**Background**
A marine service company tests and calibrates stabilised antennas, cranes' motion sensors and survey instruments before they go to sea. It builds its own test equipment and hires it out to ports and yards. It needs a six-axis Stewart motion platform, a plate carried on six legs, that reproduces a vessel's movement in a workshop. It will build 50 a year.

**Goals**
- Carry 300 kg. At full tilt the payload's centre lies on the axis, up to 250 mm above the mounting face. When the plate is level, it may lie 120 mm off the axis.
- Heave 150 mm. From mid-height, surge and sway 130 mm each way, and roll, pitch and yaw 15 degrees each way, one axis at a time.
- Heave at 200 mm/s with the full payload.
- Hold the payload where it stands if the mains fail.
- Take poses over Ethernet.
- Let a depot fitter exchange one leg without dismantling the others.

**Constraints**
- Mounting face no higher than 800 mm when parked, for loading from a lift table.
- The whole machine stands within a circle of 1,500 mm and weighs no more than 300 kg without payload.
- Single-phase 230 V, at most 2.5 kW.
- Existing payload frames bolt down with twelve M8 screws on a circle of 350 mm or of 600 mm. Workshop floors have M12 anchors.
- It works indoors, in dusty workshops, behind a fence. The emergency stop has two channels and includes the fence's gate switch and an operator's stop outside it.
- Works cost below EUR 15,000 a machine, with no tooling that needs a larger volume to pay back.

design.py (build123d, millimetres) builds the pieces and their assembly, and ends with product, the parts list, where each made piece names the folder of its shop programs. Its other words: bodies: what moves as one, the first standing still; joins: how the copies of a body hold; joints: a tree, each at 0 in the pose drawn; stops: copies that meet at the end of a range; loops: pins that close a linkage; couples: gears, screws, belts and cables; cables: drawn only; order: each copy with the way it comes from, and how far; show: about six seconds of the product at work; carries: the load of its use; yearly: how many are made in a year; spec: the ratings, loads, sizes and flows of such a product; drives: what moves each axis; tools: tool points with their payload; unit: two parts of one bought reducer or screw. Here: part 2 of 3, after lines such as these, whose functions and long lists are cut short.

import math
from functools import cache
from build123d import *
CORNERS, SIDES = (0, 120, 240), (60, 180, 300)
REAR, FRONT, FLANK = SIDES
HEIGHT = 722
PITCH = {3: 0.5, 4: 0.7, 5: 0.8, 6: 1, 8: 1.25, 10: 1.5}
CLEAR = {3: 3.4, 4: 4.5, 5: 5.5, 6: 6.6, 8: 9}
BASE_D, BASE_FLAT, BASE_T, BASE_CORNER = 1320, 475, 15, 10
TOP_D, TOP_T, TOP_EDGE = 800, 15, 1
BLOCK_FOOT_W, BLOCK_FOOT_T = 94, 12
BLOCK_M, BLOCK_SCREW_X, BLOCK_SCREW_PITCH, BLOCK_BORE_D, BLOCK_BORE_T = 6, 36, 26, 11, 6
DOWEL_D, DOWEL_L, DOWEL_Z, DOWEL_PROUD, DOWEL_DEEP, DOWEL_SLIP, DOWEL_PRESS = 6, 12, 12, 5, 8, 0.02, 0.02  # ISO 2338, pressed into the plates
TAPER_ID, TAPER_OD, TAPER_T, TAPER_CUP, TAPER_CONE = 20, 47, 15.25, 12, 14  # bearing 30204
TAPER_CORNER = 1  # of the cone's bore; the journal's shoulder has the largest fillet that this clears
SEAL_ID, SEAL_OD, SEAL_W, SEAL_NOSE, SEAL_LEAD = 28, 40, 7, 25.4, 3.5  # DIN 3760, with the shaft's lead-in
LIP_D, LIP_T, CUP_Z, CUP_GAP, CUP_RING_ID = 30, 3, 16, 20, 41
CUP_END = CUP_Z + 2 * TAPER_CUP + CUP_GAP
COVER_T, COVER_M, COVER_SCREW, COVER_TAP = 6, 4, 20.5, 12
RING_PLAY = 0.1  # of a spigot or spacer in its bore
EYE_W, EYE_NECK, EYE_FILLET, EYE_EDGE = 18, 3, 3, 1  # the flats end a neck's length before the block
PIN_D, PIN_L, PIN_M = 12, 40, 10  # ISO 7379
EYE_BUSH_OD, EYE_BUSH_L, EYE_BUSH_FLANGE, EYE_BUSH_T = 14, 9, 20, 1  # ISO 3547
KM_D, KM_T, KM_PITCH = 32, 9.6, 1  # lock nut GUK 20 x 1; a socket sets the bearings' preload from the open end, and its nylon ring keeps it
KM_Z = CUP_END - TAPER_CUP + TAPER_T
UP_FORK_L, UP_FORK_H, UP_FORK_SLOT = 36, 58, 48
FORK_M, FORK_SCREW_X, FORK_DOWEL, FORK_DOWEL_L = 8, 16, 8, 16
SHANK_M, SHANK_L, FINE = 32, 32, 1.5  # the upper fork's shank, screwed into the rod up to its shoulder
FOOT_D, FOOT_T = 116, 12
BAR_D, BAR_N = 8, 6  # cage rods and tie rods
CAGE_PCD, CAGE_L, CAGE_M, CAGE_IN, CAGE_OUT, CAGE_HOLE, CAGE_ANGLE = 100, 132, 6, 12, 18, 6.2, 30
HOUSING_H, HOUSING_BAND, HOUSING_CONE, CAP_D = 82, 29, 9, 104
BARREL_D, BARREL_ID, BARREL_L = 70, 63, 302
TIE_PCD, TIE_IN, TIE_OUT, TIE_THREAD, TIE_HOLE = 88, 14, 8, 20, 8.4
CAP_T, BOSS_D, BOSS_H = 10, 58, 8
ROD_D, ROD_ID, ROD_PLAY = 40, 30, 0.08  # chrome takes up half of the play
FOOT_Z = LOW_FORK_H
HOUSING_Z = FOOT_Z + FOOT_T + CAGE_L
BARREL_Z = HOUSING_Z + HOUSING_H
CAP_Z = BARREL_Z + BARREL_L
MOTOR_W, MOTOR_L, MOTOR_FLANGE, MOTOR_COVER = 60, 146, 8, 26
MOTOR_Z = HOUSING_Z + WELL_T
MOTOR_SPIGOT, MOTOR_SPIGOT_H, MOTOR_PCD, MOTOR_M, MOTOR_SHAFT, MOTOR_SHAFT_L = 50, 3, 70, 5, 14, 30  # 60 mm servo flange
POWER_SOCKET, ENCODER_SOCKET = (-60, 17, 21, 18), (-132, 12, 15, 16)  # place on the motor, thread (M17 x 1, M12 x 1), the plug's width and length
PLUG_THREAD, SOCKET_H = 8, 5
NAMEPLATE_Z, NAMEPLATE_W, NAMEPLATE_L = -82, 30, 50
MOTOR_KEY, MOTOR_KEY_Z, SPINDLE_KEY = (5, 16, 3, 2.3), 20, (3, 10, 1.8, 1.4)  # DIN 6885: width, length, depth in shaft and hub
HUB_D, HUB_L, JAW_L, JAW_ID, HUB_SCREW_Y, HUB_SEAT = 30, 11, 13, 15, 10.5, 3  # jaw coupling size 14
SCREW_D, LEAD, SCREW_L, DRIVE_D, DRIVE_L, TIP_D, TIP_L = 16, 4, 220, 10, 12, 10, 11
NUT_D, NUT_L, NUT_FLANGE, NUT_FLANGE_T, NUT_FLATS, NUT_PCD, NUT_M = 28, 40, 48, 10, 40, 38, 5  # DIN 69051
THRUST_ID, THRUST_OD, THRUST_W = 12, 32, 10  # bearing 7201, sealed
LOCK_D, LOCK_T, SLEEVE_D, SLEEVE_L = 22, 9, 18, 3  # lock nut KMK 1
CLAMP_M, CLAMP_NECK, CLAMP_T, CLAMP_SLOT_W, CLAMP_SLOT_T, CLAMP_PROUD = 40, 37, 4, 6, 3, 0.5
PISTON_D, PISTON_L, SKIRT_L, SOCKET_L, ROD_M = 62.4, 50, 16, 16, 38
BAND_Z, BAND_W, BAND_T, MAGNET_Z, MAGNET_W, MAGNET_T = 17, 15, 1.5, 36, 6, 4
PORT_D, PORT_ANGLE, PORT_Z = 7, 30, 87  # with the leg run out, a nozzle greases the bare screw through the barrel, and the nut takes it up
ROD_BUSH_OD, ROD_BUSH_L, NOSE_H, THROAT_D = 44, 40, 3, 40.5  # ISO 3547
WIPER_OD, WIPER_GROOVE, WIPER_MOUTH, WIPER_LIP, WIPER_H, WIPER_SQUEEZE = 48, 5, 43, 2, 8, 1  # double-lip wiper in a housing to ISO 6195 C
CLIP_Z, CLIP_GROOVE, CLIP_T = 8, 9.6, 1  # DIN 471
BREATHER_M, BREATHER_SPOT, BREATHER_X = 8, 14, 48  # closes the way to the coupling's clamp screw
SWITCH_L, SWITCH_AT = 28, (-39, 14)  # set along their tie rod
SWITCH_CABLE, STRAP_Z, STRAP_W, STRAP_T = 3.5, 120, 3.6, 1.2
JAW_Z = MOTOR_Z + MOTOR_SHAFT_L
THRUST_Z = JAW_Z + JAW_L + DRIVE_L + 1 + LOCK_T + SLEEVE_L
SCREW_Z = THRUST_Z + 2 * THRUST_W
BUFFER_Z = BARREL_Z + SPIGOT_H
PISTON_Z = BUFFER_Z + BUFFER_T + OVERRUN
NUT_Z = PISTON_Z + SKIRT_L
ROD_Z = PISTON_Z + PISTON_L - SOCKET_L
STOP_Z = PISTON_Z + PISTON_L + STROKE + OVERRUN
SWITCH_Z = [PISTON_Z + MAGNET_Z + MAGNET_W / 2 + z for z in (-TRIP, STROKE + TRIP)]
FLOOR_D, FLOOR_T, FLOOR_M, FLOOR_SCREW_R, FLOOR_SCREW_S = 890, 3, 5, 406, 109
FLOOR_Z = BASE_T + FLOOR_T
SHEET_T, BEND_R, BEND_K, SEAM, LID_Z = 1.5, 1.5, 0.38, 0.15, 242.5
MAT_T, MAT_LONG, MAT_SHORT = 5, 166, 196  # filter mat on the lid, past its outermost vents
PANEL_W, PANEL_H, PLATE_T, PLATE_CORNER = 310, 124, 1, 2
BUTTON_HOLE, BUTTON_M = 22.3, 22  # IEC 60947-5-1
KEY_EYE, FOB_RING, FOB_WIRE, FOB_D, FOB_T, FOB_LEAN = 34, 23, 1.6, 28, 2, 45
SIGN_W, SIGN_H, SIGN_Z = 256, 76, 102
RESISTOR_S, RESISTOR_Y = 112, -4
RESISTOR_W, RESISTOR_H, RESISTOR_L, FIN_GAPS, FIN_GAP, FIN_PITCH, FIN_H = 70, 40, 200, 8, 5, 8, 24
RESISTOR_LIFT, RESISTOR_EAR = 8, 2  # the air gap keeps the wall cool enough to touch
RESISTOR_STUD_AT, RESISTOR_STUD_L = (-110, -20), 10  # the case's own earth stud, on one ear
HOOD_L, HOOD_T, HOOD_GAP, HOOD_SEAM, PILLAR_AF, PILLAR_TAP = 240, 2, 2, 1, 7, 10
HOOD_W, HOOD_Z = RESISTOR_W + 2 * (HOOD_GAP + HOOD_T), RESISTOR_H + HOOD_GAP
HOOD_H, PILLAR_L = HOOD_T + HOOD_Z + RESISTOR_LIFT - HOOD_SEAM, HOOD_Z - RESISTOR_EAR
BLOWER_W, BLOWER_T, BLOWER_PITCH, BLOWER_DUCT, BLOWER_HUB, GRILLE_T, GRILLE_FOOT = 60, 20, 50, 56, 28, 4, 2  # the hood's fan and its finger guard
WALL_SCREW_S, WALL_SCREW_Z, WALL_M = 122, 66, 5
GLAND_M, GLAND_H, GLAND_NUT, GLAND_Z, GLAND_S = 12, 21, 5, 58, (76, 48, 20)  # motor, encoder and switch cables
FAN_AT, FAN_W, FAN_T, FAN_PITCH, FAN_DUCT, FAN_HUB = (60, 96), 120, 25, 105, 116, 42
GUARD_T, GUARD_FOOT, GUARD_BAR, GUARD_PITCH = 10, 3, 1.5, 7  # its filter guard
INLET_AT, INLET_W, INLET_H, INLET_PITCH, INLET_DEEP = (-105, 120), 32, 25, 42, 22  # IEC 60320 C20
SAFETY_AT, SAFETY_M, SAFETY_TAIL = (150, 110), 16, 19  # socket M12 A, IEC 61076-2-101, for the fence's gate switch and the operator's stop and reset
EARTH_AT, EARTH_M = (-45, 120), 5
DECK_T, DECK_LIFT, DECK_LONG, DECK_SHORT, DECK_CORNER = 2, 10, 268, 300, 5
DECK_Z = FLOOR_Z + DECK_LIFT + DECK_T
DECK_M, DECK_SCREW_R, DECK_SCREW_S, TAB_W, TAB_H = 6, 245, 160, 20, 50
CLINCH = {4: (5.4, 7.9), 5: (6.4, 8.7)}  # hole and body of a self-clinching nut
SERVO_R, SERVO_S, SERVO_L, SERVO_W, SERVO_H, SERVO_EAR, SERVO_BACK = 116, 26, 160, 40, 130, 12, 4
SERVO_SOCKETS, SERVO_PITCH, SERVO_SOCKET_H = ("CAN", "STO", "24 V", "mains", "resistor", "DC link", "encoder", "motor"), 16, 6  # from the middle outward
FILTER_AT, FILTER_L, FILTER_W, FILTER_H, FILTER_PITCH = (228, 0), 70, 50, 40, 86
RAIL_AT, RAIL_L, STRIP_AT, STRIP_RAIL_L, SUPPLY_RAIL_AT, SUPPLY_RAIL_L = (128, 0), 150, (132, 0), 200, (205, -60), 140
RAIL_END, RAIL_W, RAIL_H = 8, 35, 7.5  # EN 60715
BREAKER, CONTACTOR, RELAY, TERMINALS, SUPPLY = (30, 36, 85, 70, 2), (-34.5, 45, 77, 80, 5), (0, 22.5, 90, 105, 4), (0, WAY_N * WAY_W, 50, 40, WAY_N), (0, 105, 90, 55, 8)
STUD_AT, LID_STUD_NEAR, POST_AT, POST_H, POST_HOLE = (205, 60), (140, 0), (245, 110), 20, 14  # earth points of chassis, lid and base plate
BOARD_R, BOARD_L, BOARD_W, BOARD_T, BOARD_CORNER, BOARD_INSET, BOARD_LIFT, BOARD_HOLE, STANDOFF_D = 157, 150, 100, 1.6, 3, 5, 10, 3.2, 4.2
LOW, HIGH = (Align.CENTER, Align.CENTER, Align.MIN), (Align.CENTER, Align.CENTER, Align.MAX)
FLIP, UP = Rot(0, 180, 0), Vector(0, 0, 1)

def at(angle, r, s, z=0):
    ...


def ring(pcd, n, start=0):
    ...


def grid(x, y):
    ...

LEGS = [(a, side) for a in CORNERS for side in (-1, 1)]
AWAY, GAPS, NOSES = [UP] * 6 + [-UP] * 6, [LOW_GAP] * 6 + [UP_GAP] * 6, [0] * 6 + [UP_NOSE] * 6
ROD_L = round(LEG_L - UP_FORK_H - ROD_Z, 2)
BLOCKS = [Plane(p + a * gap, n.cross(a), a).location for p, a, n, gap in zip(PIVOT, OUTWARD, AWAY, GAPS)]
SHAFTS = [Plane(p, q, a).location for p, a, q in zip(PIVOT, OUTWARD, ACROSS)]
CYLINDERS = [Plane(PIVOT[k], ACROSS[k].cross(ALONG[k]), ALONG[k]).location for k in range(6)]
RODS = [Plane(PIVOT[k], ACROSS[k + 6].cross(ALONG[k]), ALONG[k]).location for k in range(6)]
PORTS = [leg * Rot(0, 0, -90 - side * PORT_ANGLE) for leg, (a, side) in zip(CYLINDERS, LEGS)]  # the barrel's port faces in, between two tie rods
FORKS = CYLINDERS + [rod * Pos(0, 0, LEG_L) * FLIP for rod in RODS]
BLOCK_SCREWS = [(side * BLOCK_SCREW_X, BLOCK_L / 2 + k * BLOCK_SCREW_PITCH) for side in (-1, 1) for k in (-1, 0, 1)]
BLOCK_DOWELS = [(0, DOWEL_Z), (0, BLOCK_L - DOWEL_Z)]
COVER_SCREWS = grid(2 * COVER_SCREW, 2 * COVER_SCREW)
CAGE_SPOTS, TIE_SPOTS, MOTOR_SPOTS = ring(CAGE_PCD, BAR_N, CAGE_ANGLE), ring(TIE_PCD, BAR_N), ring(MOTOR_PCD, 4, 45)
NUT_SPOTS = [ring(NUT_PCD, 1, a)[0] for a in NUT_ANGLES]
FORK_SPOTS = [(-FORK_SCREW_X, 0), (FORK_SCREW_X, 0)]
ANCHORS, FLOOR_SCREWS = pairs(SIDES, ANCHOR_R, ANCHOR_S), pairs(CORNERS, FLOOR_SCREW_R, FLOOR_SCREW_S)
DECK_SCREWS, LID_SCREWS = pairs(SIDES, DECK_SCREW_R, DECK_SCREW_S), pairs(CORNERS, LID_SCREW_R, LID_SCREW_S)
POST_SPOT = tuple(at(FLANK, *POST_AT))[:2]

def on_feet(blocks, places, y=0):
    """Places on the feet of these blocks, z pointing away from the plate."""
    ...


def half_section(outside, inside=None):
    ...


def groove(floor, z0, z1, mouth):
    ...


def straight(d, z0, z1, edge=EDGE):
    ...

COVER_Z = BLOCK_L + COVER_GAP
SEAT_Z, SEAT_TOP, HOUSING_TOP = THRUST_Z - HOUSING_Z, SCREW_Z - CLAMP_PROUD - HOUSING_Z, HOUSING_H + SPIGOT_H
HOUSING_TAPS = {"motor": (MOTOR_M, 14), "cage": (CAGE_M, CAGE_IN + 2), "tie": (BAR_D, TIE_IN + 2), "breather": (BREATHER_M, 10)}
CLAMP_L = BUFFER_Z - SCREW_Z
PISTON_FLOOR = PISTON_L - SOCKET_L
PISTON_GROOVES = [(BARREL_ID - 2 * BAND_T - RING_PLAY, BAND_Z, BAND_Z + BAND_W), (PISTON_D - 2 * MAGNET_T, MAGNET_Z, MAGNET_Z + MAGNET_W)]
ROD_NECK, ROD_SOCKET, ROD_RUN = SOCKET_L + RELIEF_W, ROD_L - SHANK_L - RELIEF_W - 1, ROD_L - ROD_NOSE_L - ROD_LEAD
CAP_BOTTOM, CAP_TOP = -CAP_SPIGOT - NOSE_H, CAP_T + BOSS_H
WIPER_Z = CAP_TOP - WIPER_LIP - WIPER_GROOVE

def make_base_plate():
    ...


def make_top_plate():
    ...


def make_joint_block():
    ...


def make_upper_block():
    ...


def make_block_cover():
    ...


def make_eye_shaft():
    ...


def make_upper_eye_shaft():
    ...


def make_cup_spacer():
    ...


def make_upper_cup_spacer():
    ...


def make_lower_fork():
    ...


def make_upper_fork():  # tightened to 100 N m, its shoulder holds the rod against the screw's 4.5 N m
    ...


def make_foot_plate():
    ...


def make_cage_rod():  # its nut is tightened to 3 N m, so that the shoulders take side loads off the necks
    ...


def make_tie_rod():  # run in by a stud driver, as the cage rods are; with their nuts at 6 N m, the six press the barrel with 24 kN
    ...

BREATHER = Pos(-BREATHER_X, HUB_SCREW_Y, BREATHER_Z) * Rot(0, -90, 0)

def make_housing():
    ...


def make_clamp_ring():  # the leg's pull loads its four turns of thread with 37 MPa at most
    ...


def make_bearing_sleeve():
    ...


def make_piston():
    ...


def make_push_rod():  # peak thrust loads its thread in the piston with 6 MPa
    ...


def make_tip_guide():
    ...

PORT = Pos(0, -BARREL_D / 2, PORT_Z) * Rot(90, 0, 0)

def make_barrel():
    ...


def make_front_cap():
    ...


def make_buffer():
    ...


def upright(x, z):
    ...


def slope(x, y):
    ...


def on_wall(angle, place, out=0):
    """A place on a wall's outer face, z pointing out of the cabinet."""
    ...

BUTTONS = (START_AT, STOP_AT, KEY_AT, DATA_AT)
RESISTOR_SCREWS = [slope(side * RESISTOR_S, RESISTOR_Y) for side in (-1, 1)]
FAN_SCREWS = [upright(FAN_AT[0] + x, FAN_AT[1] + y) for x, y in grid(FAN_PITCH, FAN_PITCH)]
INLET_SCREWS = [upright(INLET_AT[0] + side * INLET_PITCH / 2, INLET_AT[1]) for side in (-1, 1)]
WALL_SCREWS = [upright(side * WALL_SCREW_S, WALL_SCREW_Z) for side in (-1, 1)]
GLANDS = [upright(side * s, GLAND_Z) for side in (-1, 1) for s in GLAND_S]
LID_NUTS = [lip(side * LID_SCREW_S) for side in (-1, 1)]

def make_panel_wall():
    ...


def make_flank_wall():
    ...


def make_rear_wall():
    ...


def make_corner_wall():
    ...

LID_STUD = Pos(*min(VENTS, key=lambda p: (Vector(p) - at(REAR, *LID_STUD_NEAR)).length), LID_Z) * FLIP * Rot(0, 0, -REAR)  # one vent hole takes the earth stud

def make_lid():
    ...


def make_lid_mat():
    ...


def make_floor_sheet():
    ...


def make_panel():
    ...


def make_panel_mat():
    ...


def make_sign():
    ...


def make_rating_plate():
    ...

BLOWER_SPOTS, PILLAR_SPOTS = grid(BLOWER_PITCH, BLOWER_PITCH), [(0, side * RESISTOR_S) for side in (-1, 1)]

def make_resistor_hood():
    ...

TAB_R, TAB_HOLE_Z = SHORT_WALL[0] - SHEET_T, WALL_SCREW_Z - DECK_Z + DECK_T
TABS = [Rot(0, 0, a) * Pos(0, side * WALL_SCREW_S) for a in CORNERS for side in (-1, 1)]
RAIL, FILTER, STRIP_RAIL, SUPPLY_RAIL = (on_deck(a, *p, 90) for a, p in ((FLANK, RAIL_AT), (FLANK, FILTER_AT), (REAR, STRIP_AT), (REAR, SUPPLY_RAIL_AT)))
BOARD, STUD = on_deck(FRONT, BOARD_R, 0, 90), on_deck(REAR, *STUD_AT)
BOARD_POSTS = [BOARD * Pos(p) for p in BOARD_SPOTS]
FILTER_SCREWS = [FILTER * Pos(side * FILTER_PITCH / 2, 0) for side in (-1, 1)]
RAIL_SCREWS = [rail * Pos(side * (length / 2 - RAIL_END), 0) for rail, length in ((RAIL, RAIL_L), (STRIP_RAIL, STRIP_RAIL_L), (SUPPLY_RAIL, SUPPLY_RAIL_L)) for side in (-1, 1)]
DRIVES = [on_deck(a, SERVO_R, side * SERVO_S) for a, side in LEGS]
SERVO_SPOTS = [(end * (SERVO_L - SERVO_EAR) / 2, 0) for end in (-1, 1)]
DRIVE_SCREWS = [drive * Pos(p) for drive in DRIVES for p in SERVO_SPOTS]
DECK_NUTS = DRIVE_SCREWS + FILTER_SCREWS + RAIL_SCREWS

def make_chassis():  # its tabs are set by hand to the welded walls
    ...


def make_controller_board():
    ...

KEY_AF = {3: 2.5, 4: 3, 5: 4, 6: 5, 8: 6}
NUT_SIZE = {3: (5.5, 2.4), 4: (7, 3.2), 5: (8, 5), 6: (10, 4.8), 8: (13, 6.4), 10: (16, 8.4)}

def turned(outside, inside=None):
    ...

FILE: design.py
def make_screw(kind, m, length):
    head = {"cap": [({3: 5.5, 4: 7, 5: 8.5, 6: 10}.get(m), 0, 0), ({3: 5.5, 4: 7, 5: 8.5, 6: 10}.get(m), m, m / 12)],
            "button": [(1.9 * m, 0, 0), (1.9 * m, 0.08 * m), (1.6 * m, 0.3 * m), (0.8 * m, 0.55 * m)], "sunk": [(2.24 * m, 0)]}[kind]
    with BuildPart() as screw:
        revolve(half_section([(m, -length, 0.1 * m), (m, -0.62 * m if kind == "sunk" else 0), *head]), Axis.Z)
        with BuildSketch(Plane.XY.offset(head[-1][1])):
            RegularPolygon((KEY_AF[m] if kind == "cap" else 0.62 * m) / 2, 6, major_radius=False)
        extrude(amount=-0.45 * m, mode=Mode.SUBTRACT)
    return screw.part


def make_nut(m, kind=None):
    flats, height = NUT_SIZE[m]
    with BuildPart() as nut:
        with BuildSketch():
            RegularPolygon(flats / 2, 6, major_radius=False)
        extrude(amount=height)
        if kind == "dome":
            Cylinder(0.475 * flats, 2 * m - 0.475 * flats, align=LOW)
            with Locations((0, 0, 2 * m - 0.475 * flats)):
                Sphere(0.475 * flats, 0, 90, align=LOW)
        if kind == "flange":
            Cylinder(1.18 * m, m / 5, align=LOW)
        if kind == "nylon":
            with Locations((0, 0, height)):
                Cone(0.47 * flats, 0.4 * flats, 3, align=LOW)
        Cylinder(m / 2, 1.2 * m if kind == "dome" else 2 * m, align=LOW, mode=Mode.SUBTRACT)
    return nut.part


def make_ring(d, bore, height):
    return turned(straight(d, 0, height, 0), straight(bore, 0, height, 0))


def make_split_ring(d, bore, height, gap):
    with BuildPart() as part:
        add(make_ring(d, bore, height))
        Box(d, gap, height, align=(Align.MIN, Align.CENTER, Align.MIN), mode=Mode.SUBTRACT)
    return part.part


def make_dowel(d, length):
    return turned(straight(d, 0, length, d / 10))


def make_clinch_nut(m):
    shank, body = CLINCH[m]
    return turned([(shank, -0.9, 0), (shank, 0), (body, 0, 0), (body, 2, 0)], straight(m, -0.9, 2, 0))


def make_slotted_nut(d, m, height):
    with BuildPart() as nut:
        revolve(half_section([(d - 4, 0), (d, 2), (d, height, 0.3)], straight(m, 0, height, 0)), Axis.Z)
        with PolarLocations(d / 2, 4):
            Box(4, 4, 3 * height, mode=Mode.SUBTRACT)
    return nut.part


def make_pivot_pin():
    with BuildPart() as pin:
        revolve(half_section([(PIN_M, -16, 0.9), (PIN_M, -3, 0), (7.9, -3), (7.9, 0), (PIN_D - 0.02, 0, 0.3), (PIN_D - 0.02, PIN_L), (18, PIN_L, 0), (18, PIN_L + 8, 0.7)]), Axis.Z)
        with BuildSketch(Plane.XY.offset(PIN_L + 8)):
            RegularPolygon(3, 6, major_radius=False)
        extrude(amount=-5, mode=Mode.SUBTRACT)
    return pin.part


def make_thumb_screw():
    with BuildPart() as screw:
        revolve(half_section([(4, -8, 0.4), (4, 0), (8, 0, 0), (8, 6), (16, 6, 0.4), (16, 9.5, 0.4)]), Axis.Z)
        with Locations((0, 0, 8)), PolarLocations(8, 24):
            Box(0.8, 0.8, 5, rotation=(0, 0, 45), mode=Mode.SUBTRACT)
    return screw.part


def make_hex_fitting(flats, z0, z1, outside, inside=None):
    """A turned fitting with a hexagon from z0 to z1: gland, breather, standoff."""
    with BuildPart() as part:
        with BuildSketch(Plane.XY.offset(z0)):
            RegularPolygon(flats / 2, 6, major_radius=False)
        extrude(amount=z1 - z0)
        if outside:
            revolve(half_section(outside), Axis.Z)
        if inside:
            revolve(half_section(inside), Axis.Z, mode=Mode.SUBTRACT)
    return part.part


def make_cable_tie():
    """Drawn round a cage rod at the origin and the switch cable beside it on +x."""
    with BuildPart() as tie:
        with BuildSketch():
            for more, mode in ((STRAP_T, Mode.ADD), (0, Mode.SUBTRACT)):
                Circle(BAR_D / 2 + more, mode=mode)
                with Locations((BAR_D / 2, 0)):
                    SlotCenterToCenter(SWITCH_CABLE, SWITCH_CABLE + 2 * more, mode=mode)
        extrude(amount=STRAP_W / 2, both=True)
        with Locations((0, BAR_D / 2 + STRAP_T / 2, 0)):
            Box(6.4, 4.6, 6.2, align=(Align.CENTER, Align.MIN, Align.CENTER))  # head
    return tie.part


def make_ring_terminal():
    with BuildPart() as terminal:
        Cylinder(4.75, 0.8, align=LOW)
        Box(10, 4.5, 0.8, align=(Align.MIN, Align.CENTER, Align.MIN))
        Hole(2.65)
        with Locations((14, 0, 2.4)):
            Cylinder(2.4, 11, rotation=(0, 90, 0))
    return terminal.part


# ---- Bought bearings, seals and drive parts
def make_taper_cup():
    return turned(straight(TAPER_OD, 0, TAPER_CUP), [(37.3, 0), (42.8, TAPER_CUP)])


def make_taper_cone():
    back = TAPER_T - TAPER_CONE
    return turned([(27, back, 0), (27, back + 1), (38.3, back + 1), (42.3, TAPER_CUP - 1), (42, TAPER_CUP), (42, TAPER_CUP + 1.5, 0), (31, TAPER_CUP + 1.5), (31, TAPER_T, 0)], straight(TAPER_ID, back, TAPER_T, TAPER_CORNER))


def make_thrust_outer():
    """With a seal at each face."""
    lower, upper = [(25, 0.4), (17.6, 0.4, 0), (17.6, 1.4, 0), (25, 1.4)], [(26.4, THRUST_W - 1.4), (19.1, THRUST_W - 1.4, 0), (19.1, THRUST_W - 0.4, 0), (26.4, THRUST_W - 0.4)]
    return turned(straight(THRUST_OD, 0, THRUST_W), [(25, 0, 0), *lower, (25, 2), (27.6, 4), (27.6, 6), (26.4, 7.5), *upper, (26.4, THRUST_W, 0)])


def make_thrust_inner():
    return turned([(17.5, 0, 0), (17.5, 2), (24.9, 2.05), (27.5, 4.05), (27.5, 6), (25, 8), (19, 8), (19, THRUST_W, 0)], straight(THRUST_ID, 0, THRUST_W, 0.6))


def make_lip_seal(bore, d, width):
    """Heel on z = 0, open side up."""
    r, w = bore / 2, (d - bore) / 2
    with BuildPart() as seal:
        with BuildSketch(Plane.XZ):
            Polygon(*[(r + x * w, z * width) for x, z in ((0.15, 0), (0.93, 0), (1, 0.1), (1, 1), (0.75, 1), (0.7, 0.35), (0.4, 0.35), (0.35, 0.95), (0.15, 0.95), (0, 0.75))], align=None)
        revolve(axis=Axis.Z)
    return seal.part


def make_wiper():
    """Its scraping lip stands out of the cap and faces away from it; the second lip, toward the barrel, keeps the grease in."""
    lip, rim, neck = (ROD_D - WIPER_SQUEEZE) / 2, (WIPER_OD + WIPER_SQUEEZE) / 2, (WIPER_MOUTH - RING_PLAY) / 2
    with BuildPart() as wiper:
        with BuildSketch(Plane.XZ):
            Polygon((lip, 1), (lip + 0.8, 0), (lip + 1.7, 0), (lip + 2.1, 2.5), (rim - 2.1, 2.5), (rim - 1.7, 0), (rim - 0.8, 0), (rim, 1), (rim - 0.6, 3), (rim - 0.6, WIPER_GROOVE),
                    (neck, WIPER_GROOVE), (neck, WIPER_GROOVE + WIPER_LIP), (lip, WIPER_H), (lip + 0.9, WIPER_GROOVE), (lip + 0.9, 3), align=None)
        revolve(axis=Axis.Z)
    return wiper.part


def make_eye_bush():
    deep = EYE_BUSH_T - EYE_BUSH_L
    return turned([(EYE_BUSH_OD, deep, 0.3), (EYE_BUSH_OD, 0), (EYE_BUSH_FLANGE, 0, 0), (EYE_BUSH_FLANGE, EYE_BUSH_T, 0)], straight(PIN_D + 0.02, deep, EYE_BUSH_T, 0.3))


MOTOR_SOCKETS = POWER_SOCKET, ENCODER_SOCKET
SOCKETS = [Pos(-MOTOR_W / 2 - SOCKET_H, 0, z) * Rot(0, -90, 0) for z, *_ in MOTOR_SOCKETS]


def make_motor_case():
    with BuildPart() as case:
        with BuildSketch() as flange:
            Rectangle(MOTOR_W, MOTOR_W)
            chamfer(flange.vertices(), 2)
            with Locations(*MOTOR_SPOTS):
                Circle(CLEAR[MOTOR_M] / 2, mode=Mode.SUBTRACT)
        extrude(amount=-MOTOR_FLANGE)
        for top, bottom, less in ((MOTOR_FLANGE, MOTOR_L - MOTOR_COVER - 1, 0), (MOTOR_FLANGE, MOTOR_L - 1, 2), (MOTOR_L - MOTOR_COVER, MOTOR_L, 0.5)):  # stator and brake, seam, encoder cover
            with BuildSketch(Plane.XY.offset(-top)):
                Rectangle(MOTOR_W - less, MOTOR_W - less)
                with GridLocations(MOTOR_W, MOTOR_W, 2, 2):
                    RectangleRounded(21 + less, 21 + less, 5, mode=Mode.SUBTRACT)  # room for screw heads and key
            extrude(amount=top - bottom)
        Cylinder((MOTOR_SPIGOT - 0.03) / 2, MOTOR_SPIGOT_H, align=LOW)
        for place, (z, m, width, length) in zip(SOCKETS, MOTOR_SOCKETS):
            with Locations(place):
                Box(width + 2, width + 2, 2 * SOCKET_H, align=HIGH)
                Cylinder(m / 2, PLUG_THREAD, align=LOW)
        with Locations((0, 0, MOTOR_SPIGOT_H)):
            Cylinder(MOTOR_SHAFT / 2 + 0.03, MOTOR_L - MOTOR_COVER, align=HIGH, mode=Mode.SUBTRACT)
    return case.part


def key_section(key, shaft, z, way):
    """The floor of a keyway in a shaft, facing this way."""
    width, length, depth, _ = key
    with BuildSketch(Plane(Vector(way) * (shaft / 2 - depth) + UP * z, UP, way)) as section:
        SlotOverall(length, width)
    return section.sketch


JOURNAL_L = SCREW_Z - JAW_Z - JAW_L - DRIVE_L
MOTOR_KEYWAY, SPINDLE_KEYWAY = (MOTOR_KEY, MOTOR_SHAFT, MOTOR_KEY_Z, (1, 0, 0)), (SPINDLE_KEY, DRIVE_D, -JOURNAL_L - DRIVE_L / 2, (0, -1, 0))


def make_motor_shaft():
    with BuildPart() as shaft:
        revolve(half_section(straight(MOTOR_SHAFT, MOTOR_SPIGOT_H + MOTOR_COVER - MOTOR_L + 0.05, MOTOR_SHAFT_L)), Axis.Z)
        extrude(key_section(*MOTOR_KEYWAY), MOTOR_KEY[0], mode=Mode.SUBTRACT)
    return shaft.part


def make_key(keyway):
    with BuildPart() as key:
        extrude(key_section(*keyway), keyway[0][0])
    return key.part


def make_motor_plate():
    with BuildPart() as plate:
        with Locations((0, MOTOR_W / 2, NAMEPLATE_Z)):
            Box(NAMEPLATE_W, 0.5, NAMEPLATE_L, align=(Align.CENTER, Align.MIN, Align.CENTER))
    return plate.part


def make_motor_plug(kind):
    _, m, width, length = kind
    with BuildPart() as plug:
        revolve(half_section([(width, 0), (width, PLUG_THREAD + 3), (10, length)]), Axis.Z)
        Cylinder(m / 2, PLUG_THREAD + 1, align=LOW, mode=Mode.SUBTRACT)
    return plug.part


def jaws(start, count):
    """Sectors of 45 degrees between the coupling's centre and rim."""
    with BuildSketch() as sketch:
        for k in range(count):
            Polygon((0, 0), *[tuple(at(start + 360 * k / count + a, HUB_D, 0))[:2] for a in (-22.5, 22.5)], align=None)
        Circle(HUB_D / 2 - RING_PLAY, mode=Mode.INTERSECT)
        Circle(JAW_ID / 2, mode=Mode.SUBTRACT)
    return sketch.sketch


HUB_SCREW = Pos(HUB_SEAT, HUB_SCREW_Y, -HUB_L / 2) * Rot(0, 90, 0)


def make_hub(bore, key):
    with BuildPart() as hub:
        Cylinder(HUB_D / 2, HUB_L, align=HIGH)
        Hole(bore / 2)
        Box(1, HUB_D, HUB_L, align=(Align.CENTER, Align.MIN, Align.MAX), mode=Mode.SUBTRACT)  # slit
        Box(key[0], bore / 2 + key[3], HUB_L, align=(Align.CENTER, Align.MAX, Align.MAX), mode=Mode.SUBTRACT)
        with Locations(HUB_SCREW):
            Cylinder(3, HUB_D, align=LOW, mode=Mode.SUBTRACT)
            Cylinder(CLEAR[3] / 2, HUB_SEAT, align=HIGH, mode=Mode.SUBTRACT)
            Cylinder(3 / 2, HUB_D, align=HIGH, mode=Mode.SUBTRACT)
        extrude(jaws(0, 2), JAW_L - 1)
    return hub.part


def make_spider():
    with BuildPart() as spider:
        extrude(jaws(45, 4), JAW_L)
        Cylinder(JAW_ID / 2, JAW_L, align=LOW)
    return spider.part


def make_ball_screw():
    with BuildPart() as screw:
        revolve(half_section([(DRIVE_D, -JOURNAL_L - DRIVE_L), (DRIVE_D, -JOURNAL_L), (THRUST_ID, -JOURNAL_L), (THRUST_ID, 0), (SCREW_D, 0, 0.2), (SCREW_D, SCREW_L),
                              (TIP_D, SCREW_L), (TIP_D, SCREW_L + TIP_L)]), Axis.Z)
        revolve(groove(CLIP_GROOVE, SCREW_L + CLIP_Z, SCREW_L + CLIP_Z + CLIP_T + 0.1, SCREW_D), Axis.Z, mode=Mode.SUBTRACT)
        extrude(key_section(*SPINDLE_KEYWAY), SPINDLE_KEY[0], mode=Mode.SUBTRACT)
    return screw.part


def make_ball_nut():  # its own grease hole stays plugged
    with BuildPart() as nut:
        Cylinder(NUT_FLANGE / 2, NUT_FLANGE_T, align=HIGH)
        Box(NUT_FLANGE, NUT_FLATS, NUT_FLANGE_T, align=HIGH, mode=Mode.INTERSECT)
        with Locations(*NUT_SPOTS):
            Hole(CLEAR[NUT_M] / 2)
        revolve(half_section([(NUT_D, 0, 0), (NUT_D, NUT_L - NUT_FLANGE_T, 0.8)]), Axis.Z)
        Hole(SCREW_D / 2 + 0.05)
    return nut.part


def make_limit_switch():
    with BuildPart() as switch:
        with Locations(SWITCH_AT):
            Box(7, 9, SWITCH_L)
        with Locations((-TIE_PCD / 2, 0)):  # clip on the tie rod
            Cylinder(BAR_D / 2 + 2, SWITCH_L / 2)
            Box(6, SWITCH_AT[1], SWITCH_L / 2, align=(Align.MIN, Align.MIN, Align.CENTER))
            Hole(BAR_D / 2)
    return switch.part


# ---- Bought electrics
SERVO_TOP = {name: ((i - (len(SERVO_SOCKETS) - 1) / 2) * SERVO_PITCH, 0, SERVO_H) for i, name in enumerate(SERVO_SOCKETS)}


def make_servo_drive():
    with BuildPart() as drive:
        Box(SERVO_L, SERVO_W, SERVO_BACK, align=LOW)
        Box(SERVO_L - 2 * SERVO_EAR, SERVO_W, SERVO_H, align=LOW)
        with Locations(*[(0, SERVO_W / 2, 8 * k) for k in range(1, 8)]):
            Box(SERVO_L, 24, 5, mode=Mode.SUBTRACT)  # heat sink
        with Locations(*SERVO_TOP.values()):
            Box(SERVO_PITCH - 4, 24, SERVO_SOCKET_H, align=LOW)
        with Locations(*SERVO_SPOTS):
            Hole(CLEAR[4] / 2)
    return drive.part


def make_mains_filter():
    with BuildPart() as part:
        Box(FILTER_L, FILTER_W, FILTER_H, align=LOW)
        fillet(part.edges().filter_by(Axis.Z), 4)
        Box(FILTER_PITCH + 12, 16, 1, align=LOW)
        with Locations((0, 0, FILTER_H)), GridLocations(FILTER_L - 20, 0, 2, 1):
            Box(10, 30, 8, align=LOW)  # line and load terminals
        with GridLocations(FILTER_PITCH, 0, 2, 1):
            Hole(CLEAR[4] / 2)
    return part.part


def make_rail(length):
    with BuildPart() as rail:
        with BuildSketch(Plane.YZ):
            half = [(13.5, 0), (13.5, RAIL_H - 1), (RAIL_W / 2, RAIL_H - 1), (RAIL_W / 2, RAIL_H), (12.5, RAIL_H), (12.5, 1)]
            Polygon(*half, *[(-y, z) for y, z in half[::-1]], align=None)
        extrude(amount=length / 2, both=True)
        with GridLocations(length - 2 * RAIL_END, 0, 2, 1):
            Hole(CLEAR[4] / 2)
    return rail.part


def make_rail_device(device):
    """A device with its foot clipped round the rail's lips, a row of terminals on each shoulder."""
    _, width, length, height, poles = device
    with BuildPart() as part:
        with Locations((0, 0, -4)):
            Box(width, length, 0.7 * height + 4, align=LOW)
        Box(width, 0.5 * length, height, align=LOW)
        Box(width, RAIL_W, 1, align=HIGH, mode=Mode.SUBTRACT)
        Box(width, RAIL_W - 3, 4, align=HIGH, mode=Mode.SUBTRACT)
        with Locations((0, 0, 0.7 * height)), GridLocations(width / poles, 2 * length / 3, poles, 2):
            Cylinder(min(2.5, 0.4 * width / poles), 4, mode=Mode.SUBTRACT)
        with Locations((0, 0, height)):
            Box(0.6 * width, 6, 5, align=LOW)
    return part.part


def make_resistor():
    with BuildPart() as resistor:
        Box(RESISTOR_L, RESISTOR_W, RESISTOR_H, align=LOW)
        with Locations((0, 0, RESISTOR_H)), GridLocations(0, FIN_PITCH, 1, FIN_GAPS):
            Box(RESISTOR_L, FIN_GAP, FIN_H, align=HIGH, mode=Mode.SUBTRACT)
        Box(2 * RESISTOR_S + 14, RESISTOR_W - 10, RESISTOR_EAR, align=LOW)
        with GridLocations(2 * RESISTOR_S, 0, 2, 1):
            Hole(CLEAR[4] / 2)
        with Locations((*RESISTOR_STUD_AT, RESISTOR_EAR)):
            Cylinder(EARTH_M / 2, RESISTOR_STUD_L, align=LOW)
    return resistor.part


def make_hood_pillar():
    with BuildPart() as pillar:
        add(make_hex_fitting(PILLAR_AF, 0, PILLAR_L, None))
        with Locations(FLIP, Pos(0, 0, PILLAR_L)):
            Cylinder(4 / 2, PILLAR_TAP, align=HIGH, mode=Mode.SUBTRACT)
    return pillar.part


def make_fan_frame(width, depth, pitch, duct, hub):
    with BuildPart() as frame:
        with BuildSketch():
            RectangleRounded(width, width, 4)
            Circle(duct / 2, mode=Mode.SUBTRACT)
            with Locations(*grid(pitch, pitch)):
                Circle(CLEAR[4] / 2, mode=Mode.SUBTRACT)
        extrude(amount=depth)
        with BuildSketch(Plane.XY.offset(depth)):  # motor on four struts
            Circle(hub / 2)
            Rectangle(width - 2, 4)
            Rectangle(4, width - 2)
        extrude(amount=-3)
    return frame.part


def make_fan_rotor(depth, duct, hub):
    with BuildPart() as rotor:
        with Locations((0, 0, 2)):
            Cylinder(hub / 2, depth - 5, align=LOW)
        with Locations((0, 0, depth / 2 - 1)), PolarLocations((duct + hub) / 4 - 2.5, 7):
            Box((duct - hub) / 2, duct / 5, 1.2, rotation=(40, 0, 0))
    return rotor.part


def make_fan_guard(width, pitch, duct, foot, height):  # the filter mat behind the wall guard's bars is left out
    with BuildPart() as guard:
        with BuildSketch():
            RectangleRounded(width, width, 4)
            with Locations(*grid(pitch, pitch)):
                Circle(CLEAR[4] / 2, mode=Mode.SUBTRACT)
        extrude(amount=foot)
        Cylinder(width / 2 - 0.5, height, align=LOW)
        Hole(duct / 2)
        with BuildSketch(Plane.XY.offset(height)):
            with GridLocations(0, GUARD_PITCH, 1, duct // GUARD_PITCH):
                Rectangle(width, GUARD_BAR)
            Rectangle(2 * GUARD_BAR, width)
            Circle(width / 2 - 1, mode=Mode.INTERSECT)
        extrude(amount=-GUARD_BAR)
    return guard.part


def make_safety_socket():
    with BuildPart() as socket:
        revolve(half_section([(8, -SAFETY_TAIL), (8, 4 - SAFETY_TAIL), (SAFETY_M, 4 - SAFETY_TAIL), (SAFETY_M, 0), (20, 0, 0), (20, 4)]), Axis.Z)
        with BuildSketch(Plane.XY.offset(4)):  # room for the plug's M12 thread, round the insert
            Circle(12 / 2)
            Circle(8.4 / 2, mode=Mode.SUBTRACT)
            with Locations((0, 0), *ring(5.5, 7, 90)):
                Circle(0.5)
        extrude(amount=-9, mode=Mode.SUBTRACT)
    return socket.part


def make_inlet():
    with BuildPart() as inlet:
        with BuildSketch():
            RectangleRounded(INLET_PITCH + 10, INLET_H + 5, 5)
            with GridLocations(INLET_PITCH, 0, 2, 1):
                Circle(CLEAR[3] / 2, mode=Mode.SUBTRACT)
        extrude(amount=3)
        Box(INLET_W, INLET_H, INLET_DEEP, align=HIGH)
        with Locations((0, 0, 3)):
            Box(INLET_W - 3, INLET_H - 4, INLET_DEEP, align=HIGH, mode=Mode.SUBTRACT)
        with Locations((-6.5, -4, -2), (6.5, -4, -2), (0, 4, -2)):
            Box(5, 2, INLET_DEEP + 6, align=HIGH)  # pins, with tabs behind
    return inlet.part


PANEL_GRIP, CONTACTS_DEEP, BUTTON_TABS = SHEET_T + PLATE_T, 42, grid(7, 10)


def make_button_body(collar_h):
    """Collar, threaded neck and contact block in one, with four tabs behind."""
    with BuildPart() as body:
        revolve(half_section([(BUTTON_M - 2, 7 - CONTACTS_DEEP), (BUTTON_M - 2, -14), (BUTTON_M, -14, 0), (BUTTON_M, 0), (29.5, 0, 0), (29.5, collar_h, 1.2)]), Axis.Z)
        with Locations((0, 0, 3)):
            Cylinder(19 / 2, collar_h, align=LOW, mode=Mode.SUBTRACT)
        with Locations(*[(x, y, -CONTACTS_DEEP) for x, y in BUTTON_TABS]):
            Box(2.8, 0.8, 8, align=LOW)
    return body.part


def make_button_nut():
    with BuildPart() as nut:
        with BuildSketch(Plane.XY.offset(-PANEL_GRIP)):
            Circle(14.5)
            with PolarLocations(14.5, 12):
                Circle(1.2, mode=Mode.SUBTRACT)
            Circle(BUTTON_M / 2, mode=Mode.SUBTRACT)
        extrude(amount=-5)
    return nut.part


def make_key_lock():
    with BuildPart() as lock:
        revolve(half_section(straight(19, 3, 14)), Axis.Z)
        with BuildSketch(Plane.YZ):
            with Locations((0, 17)):
                Rectangle(8, 10)
            with Locations((0, 30)):
                RectangleRounded(22, 18, 7)
            with Locations((0, KEY_EYE)):
                Circle(2.5, mode=Mode.SUBTRACT)
        extrude(amount=1, both=True)
    return lock.part


def make_key_fob():
    with BuildPart() as fob:
        with Locations((0, -FOB_RING / 2)):
            Torus(FOB_RING / 2, FOB_WIRE / 2)
        with Locations((0, FOB_WIRE - FOB_RING - FOB_D / 2)):
            Cylinder(FOB_D / 2, FOB_T)
    return fob.part


def make_data_socket():
    with BuildPart() as socket:
        revolve(half_section([(BUTTON_M, -24, 0), (BUTTON_M, 0), (30, 0, 0), (30, 3), (24, 3), (24, 13)]), Axis.Z)
        with Locations((0, 0, 13)):
            Cylinder(10, 4, align=HIGH, mode=Mode.SUBTRACT)
            Box(11.8, 8.4, 18, align=HIGH, mode=Mode.SUBTRACT)  # RJ45, IEC 60603-7
    return socket.part


def each(frames, *places):
    return [frame * place for frame in frames for place in places]


def up(z):
    return Pos(0, 0, z)


def around(places, z):
    return [Pos(x, y, z) for x, y in places]


def copies(piece, places):
    return [place * piece for place in places]


PIN_SIDES = [1] * 6 + [1 if fork.y_axis.direction.Z < 0 else -1 for fork in FORKS[6:]]  # the upper pins go in from below
PINS = [fork * Pos(0, -side * PIN_L / 2, 0) * Rot(-side * 90, 0, 0) for fork, side in zip(FORKS, PIN_SIDES)]
MOTORS = each(CYLINDERS, up(MOTOR_Z))
HUBS = each(CYLINDERS, up(JAW_Z) * Rot(0, 0, 90)), each(CYLINDERS, up(JAW_Z + JAW_L) * FLIP)
THRUSTS = each(CYLINDERS, up(THRUST_Z + THRUST_W) * FLIP, up(THRUST_Z + THRUST_W))
FACES = [block * up(nose) for block, nose in zip(BLOCKS, NOSES)]
TAPERS = [place for face, block in zip(FACES, BLOCKS) for place in (face * up(CUP_Z + TAPER_CUP) * FLIP, block * up(CUP_END - TAPER_CUP))]
START, STOP, KEY, DATA = (on_wall(FRONT, slope(*p), PLATE_T) for p in BUTTONS)
INSIDE = up(-SHEET_T) * FLIP
RESISTORS = [on_wall(a, slope(0, RESISTOR_Y)) * INSIDE * up(RESISTOR_LIFT) for a in (REAR, FLANK)]
RESISTOR_BOLTS = [on_wall(a, p) for a in (REAR, FLANK) for p in RESISTOR_SCREWS]
HOODS = each(RESISTORS, up(HOOD_Z + HOOD_T) * FLIP * Rot(0, 0, 90))
PILLARS, BLOWERS = each(RESISTOR_BOLTS, INSIDE * up(RESISTOR_LIFT + RESISTOR_EAR)), each(HOODS, up(-BLOWER_T))
HOOD_STUDS = each(each(HOODS, *around(BLOWER_SPOTS, HOOD_T)), FLIP)
FAN, INLET, EARTH, SAFETY = on_wall(REAR, upright(*FAN_AT)) * INSIDE, *(on_wall(REAR, upright(*p)) for p in (INLET_AT, EARTH_AT, SAFETY_AT))
FAN_BOLTS, INLET_BOLTS = [on_wall(REAR, p) for p in FAN_SCREWS], [on_wall(REAR, p) for p in INLET_SCREWS]
GLAND_SEATS = [on_wall(a, p) for a in CORNERS for p in GLANDS]
POST = Pos(*POST_SPOT, FLOOR_Z) * Rot(0, 0, FLANK - 90)
EARTH_POINTS = [STUD * Rot(0, 0, 90), EARTH * INSIDE * Rot(0, 0, 180), LID_STUD, POST * up(POST_H), *each(RESISTORS, Pos(*RESISTOR_STUD_AT, RESISTOR_EAR) * Rot(0, 0, 180))]
SWITCHES = [leg * up(z) * Rot(90 + 90 * side, 0, 0) for leg, (a, side) in zip(CYLINDERS, LEGS) for z in SWITCH_Z]
STRAPS = [leg * Rot(0, 0, 180 + side * CAGE_ANGLE) * Pos(CAGE_PCD / 2, 0, STRAP_Z) for leg, (a, side) in zip(CYLINDERS, LEGS)]

if __name__ == "__main__":
    assembly = Compound(children=[
        make_base_plate(),  # Base plate-1
        up(HEIGHT - TOP_T) * make_top_plate(),  # Top plate-1
        *copies(make_joint_block(), BLOCKS[:6]),  # Joint block
        *copies(make_upper_block(), BLOCKS[6:]),  # Upper block
        *copies(make_block_cover(), each(BLOCKS, up(COVER_Z))),  # Block cover
        *copies(make_screw("sunk", COVER_M, 16), each(BLOCKS, *around(COVER_SCREWS, COVER_Z + COVER_T - 0.02))),  # Cover screw
        *copies(make_screw("cap", BLOCK_M, 16), on_feet(BLOCKS, BLOCK_SCREWS, BLOCK_FOOT_T - BLOCK_BORE_T)),  # Block screw
        *copies(make_dowel(DOWEL_D, DOWEL_L), on_feet(BLOCKS, BLOCK_DOWELS, DOWEL_PROUD - DOWEL_L)),  # Block dowel
        *copies(make_lip_seal(SEAL_ID, SEAL_OD, SEAL_W), each(FACES, up(LIP_T))),  # Shaft seal
        *copies(make_taper_cup(), TAPERS),  # Taper bearing cup
        *copies(make_taper_cone(), TAPERS),  # Taper bearing cone
        *copies(make_cup_spacer(), each(FACES[:6], up(CUP_Z + TAPER_CUP))),  # Cup spacer
        *copies(make_upper_cup_spacer(), each(FACES[6:], up(CUP_Z + TAPER_CUP))),  # Upper cup spacer
        *copies(make_eye_shaft(), SHAFTS[:6]),  # Eye shaft
        *copies(make_upper_eye_shaft(), SHAFTS[6:]),  # Upper eye shaft
        *copies(make_slotted_nut(KM_D, TAPER_ID, KM_T), each(BLOCKS, up(KM_Z))),  # Shaft nut
        *copies(make_eye_bush(), each(SHAFTS, *[Pos(side * EYE_W / 2, 0, 0) * Rot(0, side * 90, 0) for side in (-1, 1)])),  # Eye bush
        *copies(make_pivot_pin(), PINS),  # Pivot pin
        *copies(make_ring(20, 10.5, 2), each(PINS, FLIP)),  # Pivot washer
        *copies(make_nut(PIN_M, "nylon"), each(PINS, FLIP * up(2))),  # Pivot nut
        *copies(make_lower_fork(), FORKS[:6]),  # Lower fork
        *copies(make_upper_fork(), FORKS[6:]),  # Upper fork
        *copies(make_foot_plate(), each(CYLINDERS, up(FOOT_Z))),  # Foot plate
        *copies(make_dowel(FORK_DOWEL, FORK_DOWEL_L), each(CYLINDERS, up(FOOT_Z - FORK_DOWEL_L / 2))),  # Fork dowel
        *copies(make_screw("sunk", FORK_M, 20), each(CYLINDERS, *around(FORK_SPOTS, FOOT_Z + FOOT_T - 0.04))),  # Fork screw
        *copies(make_cage_rod(), each(CYLINDERS, *around(CAGE_SPOTS, FOOT_Z + FOOT_T))),  # Cage rod
        *copies(make_nut(CAGE_M, "dome"), each(each(CYLINDERS, *around(CAGE_SPOTS, FOOT_Z)), FLIP)),  # Cage nut
        *copies(make_motor_case(), MOTORS),  # Servo motor
        *copies(make_motor_shaft(), MOTORS),  # Motor shaft
        *copies(make_key(MOTOR_KEYWAY), MOTORS),  # Motor key
        *copies(make_motor_plate(), MOTORS),  # Motor nameplate
        *copies(make_motor_plug(POWER_SOCKET), each(MOTORS, SOCKETS[0])),  # Motor plug
        *copies(make_motor_plug(ENCODER_SOCKET), each(MOTORS, SOCKETS[1])),  # Encoder plug
        *copies(make_screw("cap", MOTOR_M, 20), each(each(MOTORS, *around(MOTOR_SPOTS, -MOTOR_FLANGE)), FLIP)),  # Motor screw
        *copies(make_hub(MOTOR_SHAFT, MOTOR_KEY), HUBS[0]),  # Motor hub
        *copies(make_hub(DRIVE_D, SPINDLE_KEY), HUBS[1]),  # Spindle hub
        *copies(make_spider(), each(CYLINDERS, up(JAW_Z))),  # Coupling spider
        *copies(make_screw("cap", 3, 10), each(HUBS[0] + HUBS[1], HUB_SCREW)),  # Hub screw
        *copies(make_housing(), each(CYLINDERS, up(HOUSING_Z))),  # Housing

        *copies(make_hex_fitting(11, 0, 4, [(BREATHER_M, -7), (BREATHER_M, 6, 1)], straight(4, -7, 2, 0)), each(CYLINDERS, up(HOUSING_Z) * BREATHER)),  # Breather
        *copies(make_thrust_outer(), THRUSTS),  # Thrust bearing outer ring
        *copies(make_thrust_inner(), THRUSTS),  # Thrust bearing inner ring
        *copies(make_clamp_ring(), each(CYLINDERS, up(SCREW_Z))),  # Clamp ring
        *copies(make_bearing_sleeve(), each(CYLINDERS, up(THRUST_Z - SLEEVE_L))),  # Bearing sleeve
        *copies(make_slotted_nut(LOCK_D, THRUST_ID, LOCK_T), each(CYLINDERS, up(THRUST_Z - SLEEVE_L) * FLIP)),  # Spindle nut
        *copies(make_ball_screw(), each(CYLINDERS, up(SCREW_Z))),  # Ball screw
        *copies(make_key(SPINDLE_KEYWAY), each(CYLINDERS, up(SCREW_Z))),  # Spindle key
        *copies(make_tip_guide(), each(CYLINDERS, up(SCREW_Z + SCREW_L))),  # Tip guide
        *copies(make_split_ring(14, CLIP_GROOVE, CLIP_T, 2), each(CYLINDERS, up(SCREW_Z + SCREW_L + CLIP_Z))),  # Tip circlip
        *copies(make_ball_nut(), each(RODS, up(NUT_Z))),  # Ball nut
        *copies(make_screw("cap", NUT_M, 20), each(each(RODS, *around(NUT_SPOTS, NUT_Z - NUT_FLANGE_T)), FLIP)),  # Piston screw
        *copies(make_piston(), each(RODS, up(PISTON_Z))),  # Piston
        *copies(make_split_ring(BARREL_ID - RING_PLAY, PISTON_GROOVES[0][0], BAND_W - 0.2, 2), each(RODS, up(PISTON_Z + BAND_Z + 0.1))),  # Guide band
        *copies(make_split_ring(PISTON_D - 0.6, PISTON_GROOVES[1][0], MAGNET_W - 0.2, 1), each(RODS, up(PISTON_Z + MAGNET_Z + 0.1))),  # Magnet band
        *copies(make_push_rod(), each(RODS, up(ROD_Z))),  # Push rod
        *copies(make_buffer(), each(CYLINDERS, up(BUFFER_Z), up(STOP_Z))),  # Buffer
        *copies(make_barrel(), each(PORTS, up(BARREL_Z))),  # Barrel
        *copies(turned([(PORT_D + 0.6, -3), (PORT_D + 0.6, 0), (PORT_D + 4, 0, 0), (PORT_D + 4, 1.5)]), each(PORTS, up(BARREL_Z) * PORT)),  # Port plug
        *copies(make_tie_rod(), each(CYLINDERS, *around(TIE_SPOTS, BARREL_Z - TIE_IN))),  # Tie rod
        *copies(make_limit_switch(), SWITCHES),  # Limit switch
        *copies(make_cable_tie(), STRAPS),  # Cable tie
        *copies(make_front_cap(), each(CYLINDERS, up(CAP_Z))),  # Front cap
        *copies(turned(straight(ROD_BUSH_OD, 0, ROD_BUSH_L), straight(ROD_D, 0, ROD_BUSH_L, 0.3)), each(CYLINDERS, up(CAP_Z + CAP_BOTTOM))),  # Rod bush
        *copies(make_wiper(), each(CYLINDERS, up(CAP_Z + WIPER_Z))),  # Rod seal
        *copies(make_nut(BAR_D, "dome"), each(CYLINDERS, *around(TIE_SPOTS, CAP_Z + CAP_T))),  # Tie nut
        up(BASE_T) * make_floor_sheet(),  # Floor sheet-1
        *copies(make_screw("button", FLOOR_M, 12), around(FLOOR_SCREWS, FLOOR_Z)),  # Floor screw
        *copies(make_ring(12, 6.4, DECK_LIFT), around(DECK_SCREWS, FLOOR_Z)),  # Chassis spacer
        *copies(make_screw("cap", DECK_M, 25), around(DECK_SCREWS, DECK_Z)),  # Chassis screw
        up(DECK_Z - DECK_T) * make_chassis(),  # Chassis-1
        *copies(make_clinch_nut(WALL_M), each(TABS, Pos(TAB_R - DECK_T, 0, WALL_SCREW_Z) * Rot(0, -90, 0))),  # Chassis nut
        *copies(make_servo_drive(), DRIVES),  # Servo drive
        *copies(make_clinch_nut(4), each(DECK_NUTS, up(-DECK_T) * FLIP)),  # Deck nut
        *copies(make_screw("cap", 4, 10), each(DRIVE_SCREWS, up(SERVO_BACK)) + each(FILTER_SCREWS + RAIL_SCREWS, up(1))),  # Deck screw
        SUPPLY_RAIL * make_rail(SUPPLY_RAIL_L),  # Supply rail-1
        SUPPLY_RAIL * Pos(SUPPLY[0], 0, RAIL_H) * make_rail_device(SUPPLY),  # Power supply-1
        FILTER * make_mains_filter(),  # Mains filter-1
        RAIL * make_rail(RAIL_L),  # Mounting rail-1
        RAIL * Pos(BREAKER[0], 0, RAIL_H) * make_rail_device(BREAKER),  # Circuit breaker-1
        RAIL * Pos(CONTACTOR[0], 0, RAIL_H) * make_rail_device(CONTACTOR),  # Contactor-1
        RAIL * Pos(RELAY[0], 0, RAIL_H) * make_rail_device(RELAY),  # Safety relay-1
        STRIP_RAIL * make_rail(STRIP_RAIL_L),  # Terminal rail-1
        STRIP_RAIL * Pos(TERMINALS[0], 0, RAIL_H) * make_rail_device(TERMINALS),  # Terminal blocks-1
        *copies(make_ring(STANDOFF_D, 3, DECK_T + BOARD_LIFT), each(BOARD_POSTS, up(-DECK_T))),  # Board standoff
        BOARD * up(BOARD_LIFT) * make_controller_board(),  # Controller board-1
        *copies(make_screw("cap", 3, 6), each(BOARD_POSTS, up(BOARD_LIFT + BOARD_T))),  # Board screw
        *copies(turned([(EARTH_M, 0, 0), (EARTH_M, 12, 0.6)]), (STUD * up(-DECK_T), LID_STUD * up(-SHEET_T))),  # Earth stud
        POST * make_hex_fitting(8, 0, POST_H, straight(EARTH_M, -8, 1), straight(EARTH_M, POST_H - 12, POST_H, 0)),  # Earth post-1
        *copies(make_screw("button", EARTH_M, 10), (EARTH, EARTH_POINTS[3] * up(0.8))),  # Earth screw
        *copies(make_ring_terminal(), EARTH_POINTS),  # Earth terminal
        *copies(make_nut(EARTH_M, "flange"), each(EARTH_POINTS[:3] + EARTH_POINTS[4:], up(0.8))),  # Earth nut
        Rot(0, 0, FRONT) * make_panel_wall(),  # Panel wall-1
        Rot(0, 0, FLANK) * make_flank_wall(),  # Flank wall-1
        Rot(0, 0, REAR) * make_rear_wall(),  # Rear wall-1
        *copies(make_corner_wall(), [Rot(0, 0, a) for a in CORNERS]),  # Corner wall
        *copies(make_screw("button", WALL_M, 8), [on_wall(a, p) for a in CORNERS for p in WALL_SCREWS]),  # Wall screw
        *copies(make_clinch_nut(4), [on_wall(a, p) * INSIDE for a in CORNERS for p in LID_NUTS]),  # Lid nut
        up(LID_Z) * make_lid(),  # Lid-1
        up(LID_Z + SHEET_T) * make_lid_mat(),  # Lid mat-1
        *copies(make_thumb_screw(), around(LID_SCREWS, LID_Z + SHEET_T)),  # Thumb screw
        on_wall(FRONT, slope(0, 0)) * make_panel(),  # Panel-1
        on_wall(FRONT, slope(0, 0), -SHEET_T - MAT_T) * make_panel_mat(),  # Panel mat-1
        on_wall(FRONT, upright(0, SIGN_Z)) * make_sign(),  # Sign-1
        *copies(make_rating_plate(), [on_wall(a, slope(0, 0)) for a in (REAR, FLANK)]),  # Rating plate
        START * make_button_body(11),  # Start button-1
        START * turned([(19, 3, 0), (19, 11), (24, 11, 0), (24, 15, 1.5)]),  # Start cap-1
        STOP * make_button_body(17),  # Stop button-1
        STOP * turned([(19, 3, 0), (19, 24), (30, 24, 1), (30, 33), (26, 37), (16, 39)]),  # Stop head-1
        KEY * make_button_body(12),  # Key switch-1
        KEY * make_key_lock(),  # Key lock-1
        KEY * up(KEY_EYE) * Rot(FOB_LEAN, 0, 0) * Pos(0, -FOB_WIRE) * make_key_fob(),  # Key fob-1
        DATA * make_data_socket(),  # Data socket-1
        *copies(make_button_nut(), (START, STOP, KEY, DATA)),  # Panel nut
        *copies(make_resistor(), RESISTORS),  # Braking resistor
        *copies(make_ring(8, 4.3, RESISTOR_LIFT), each(RESISTOR_BOLTS, INSIDE)),  # Resistor spacer
        *copies(make_screw("button", 4, 20), RESISTOR_BOLTS),  # Resistor screw
        *copies(make_hood_pillar(), PILLARS),  # Hood pillar
        *copies(make_resistor_hood(), HOODS),  # Resistor hood
        *copies(make_screw("cap", 4, 10), each(PILLARS, up(PILLAR_L + HOOD_T))),  # Hood screw
        *copies(turned([(4, 0, 0), (4, 30, 0.48)]), HOOD_STUDS),  # Hood stud
        *copies(make_fan_frame(BLOWER_W, BLOWER_T, BLOWER_PITCH, BLOWER_DUCT, BLOWER_HUB), BLOWERS),  # Hood fan
        *copies(make_fan_rotor(BLOWER_T, BLOWER_DUCT, BLOWER_HUB), BLOWERS),  # Hood fan rotor
        *copies(make_fan_guard(BLOWER_W, BLOWER_PITCH, BLOWER_DUCT, GRILLE_FOOT, GRILLE_T), each(BLOWERS, FLIP)),  # Hood fan guard
        FAN * make_fan_frame(FAN_W, FAN_T, FAN_PITCH, FAN_DUCT, FAN_HUB),  # Fan-1
        FAN * make_fan_rotor(FAN_T, FAN_DUCT, FAN_HUB),  # Fan rotor-1
        on_wall(REAR, upright(*FAN_AT)) * make_fan_guard(FAN_W, FAN_PITCH, FAN_DUCT, GUARD_FOOT, GUARD_T),  # Fan guard-1
        *copies(make_screw("button", 4, 35), each(FAN_BOLTS, up(GUARD_FOOT))),  # Fan screw
        *copies(make_nut(4), each(FAN_BOLTS, INSIDE * up(FAN_T)) + each(HOOD_STUDS, up(HOOD_T + BLOWER_T + GRILLE_FOOT))),  # Wall nut
        INLET * make_inlet(),  # Mains inlet-1
        *copies(make_screw("button", 3, 10), each(INLET_BOLTS, up(3))),  # Inlet screw
        *copies(make_nut(3), each(INLET_BOLTS, INSIDE)),  # Inlet nut
        SAFETY * make_safety_socket(),  # Safety socket-1
        SAFETY * INSIDE * make_hex_fitting(19, 0, 3, None, straight(SAFETY_M, 0, 3, 0)),  # Socket nut-1
        *copies(make_hex_fitting(15, 0, 5, [(GLAND_M, -8), (GLAND_M, 6), (15, 6, 0), (15, 16), (10, GLAND_H)], straight(7.2, -8, GLAND_H, 0)), GLAND_SEATS),  # Cable gland
        *copies(make_hex_fitting(18, 0, GLAND_NUT, None, straight(GLAND_M, 0, GLAND_NUT, 0)), each(GLAND_SEATS, INSIDE)),  # Gland nut
    ])


# ---- Pieces
def made(name, material, finish, *threads):
    return {name: {"folder": name.lower().replace(" ", "_"), "material": material, "finish": finish, **({"threads": list(threads)} if threads else {})}}


def standard(name, size, finish="stainless steel"):
    return {name: {"bought": size, "finish": finish}}


def unit(name, sold_as, material, finish, grams, *threads, **words):
    return {name: {"bought": sold_as, "material": material, "finish": finish, "grams": grams, **({"threads": list(threads)} if threads else {}), **words}}


def thread(male, d, pitch, z0, z1, place=Pos()):
    return {"male": male, "d": d, "pitch": pitch, "from": (place * up(z0)).position, "to": (place * up(z1)).position}


def taps(name, places, z0, way):
    m, depth = HOUSING_TAPS[name]
    return [thread(False, m, PITCH[m], z0, z0 + way * depth, Pos(p)) for p in places]


STEEL, ALLOY, SHEET = "steel C45", "aluminium 6061-T6", "steel DC01"
COMPOSITE = "mild steel strip with sintered bronze and PTFE lining"
BLACK, BRIGHT, ANODISED = "#1b1b1d paint", "#b9b6ac nickel", "#1c1c1f anodised aluminium"
MOTOR = "AC servo motor 230 V 600 W, 60 mm flange, with 24 V spring brake 3.2 N m and multi-turn absolute encoder"
BALL_SCREW = "rolled ball screw 16 x 4 with flanged nut without wipers, C7, ends machined to drawing"
COUPLING = "backlash-free jaw coupling size 14, keyed clamp hubs 14 and 10"
TAPER, THRUST = "taper roller bearing ISO 355 T2DB020 (30204), 20 x 47 x 15.25", "angular contact ball bearing 7201-2RS, 12 x 32 x 10, sealed and greased for life, matched for pairs"
START_UNIT, STOP_UNIT = "push button 22 mm, green, 2 NO, 24 V", "emergency stop button 22 mm, twist release, 2 NC, 24 V"
KEY_UNIT, FAN_UNIT = "key switch 22 mm, 2 NO, 24 V, its key on a ring with a tag", "axial fan 120 x 25, 24 V 6 W, 180 m3/h"
BLOWER_UNIT = "axial fan 60 x 20, 24 V 4 W, 50 m3/h, 120 Pa, for air to 70 C"
COLLAR = thread(True, BUTTON_M, FINE, 0, -14)
PIECES = {
    **made("Base plate", "mild steel S235", BLACK),
    **made("Top plate", ALLOY, BLACK),
    **made("Joint block", STEEL, BRIGHT),
    **made("Upper block", STEEL, BRIGHT),
    **made("Block cover", STEEL, BRIGHT),
    **made("Cup spacer", STEEL, "steel"),
    **made("Upper cup spacer", STEEL, "steel"),
    **made("Eye shaft", "alloy steel 42CrMo4", BRIGHT),
    **made("Upper eye shaft", "alloy steel 34CrNiMo6", BRIGHT),
    **made("Lower fork", STEEL, BRIGHT),
    **made("Upper fork", STEEL, BRIGHT, thread(True, SHANK_M, FINE, UP_FORK_H + SHANK_L, UP_FORK_H)),
    **made("Foot plate", ALLOY, "aluminium"),
    **made("Cage rod", "stainless steel 303", "stainless steel", thread(True, CAGE_M, PITCH[CAGE_M], CAGE_L, CAGE_L + CAGE_IN)),
    **made("Tie rod", "stainless steel 303", "stainless steel", thread(True, BAR_D, PITCH[BAR_D], 0, TIE_THREAD)),
    **made("Housing", ALLOY, ANODISED, *taps("cage", CAGE_SPOTS, 0, 1), *taps("tie", TIE_SPOTS, HOUSING_H, -1), thread(False, CLAMP_M, FINE, HOUSING_TOP, SEAT_TOP)),
    **made("Clamp ring", STEEL, "steel", thread(True, CLAMP_M, FINE, 0, CLAMP_L)),
    **made("Bearing sleeve", STEEL, "steel"),
    **made("Piston", ALLOY, "aluminium", thread(False, ROD_M, FINE, PISTON_L, PISTON_FLOOR)),
    **made("Push rod", STEEL, "chrome", thread(True, ROD_M, FINE, 0, SOCKET_L), thread(False, SHANK_M, FINE, ROD_L, ROD_SOCKET)),
    **made("Tip guide", "acetal (POM)", "white plastic"),
    **made("Barrel", "aluminium 6063-T6", "#6f9fc0 anodised aluminium"),
    **made("Front cap", ALLOY, ANODISED),
    **made("Buffer", "rubber NBR", "black rubber"),
    **made("Floor sheet", "aluminium 5052-H32", BLACK),
    **made("Chassis", "galvanised steel DX51D", "zinc steel"),
    **made("Resistor hood", "galvanised steel DX51D", "zinc steel"),
    **made("Panel wall", SHEET, BLACK),
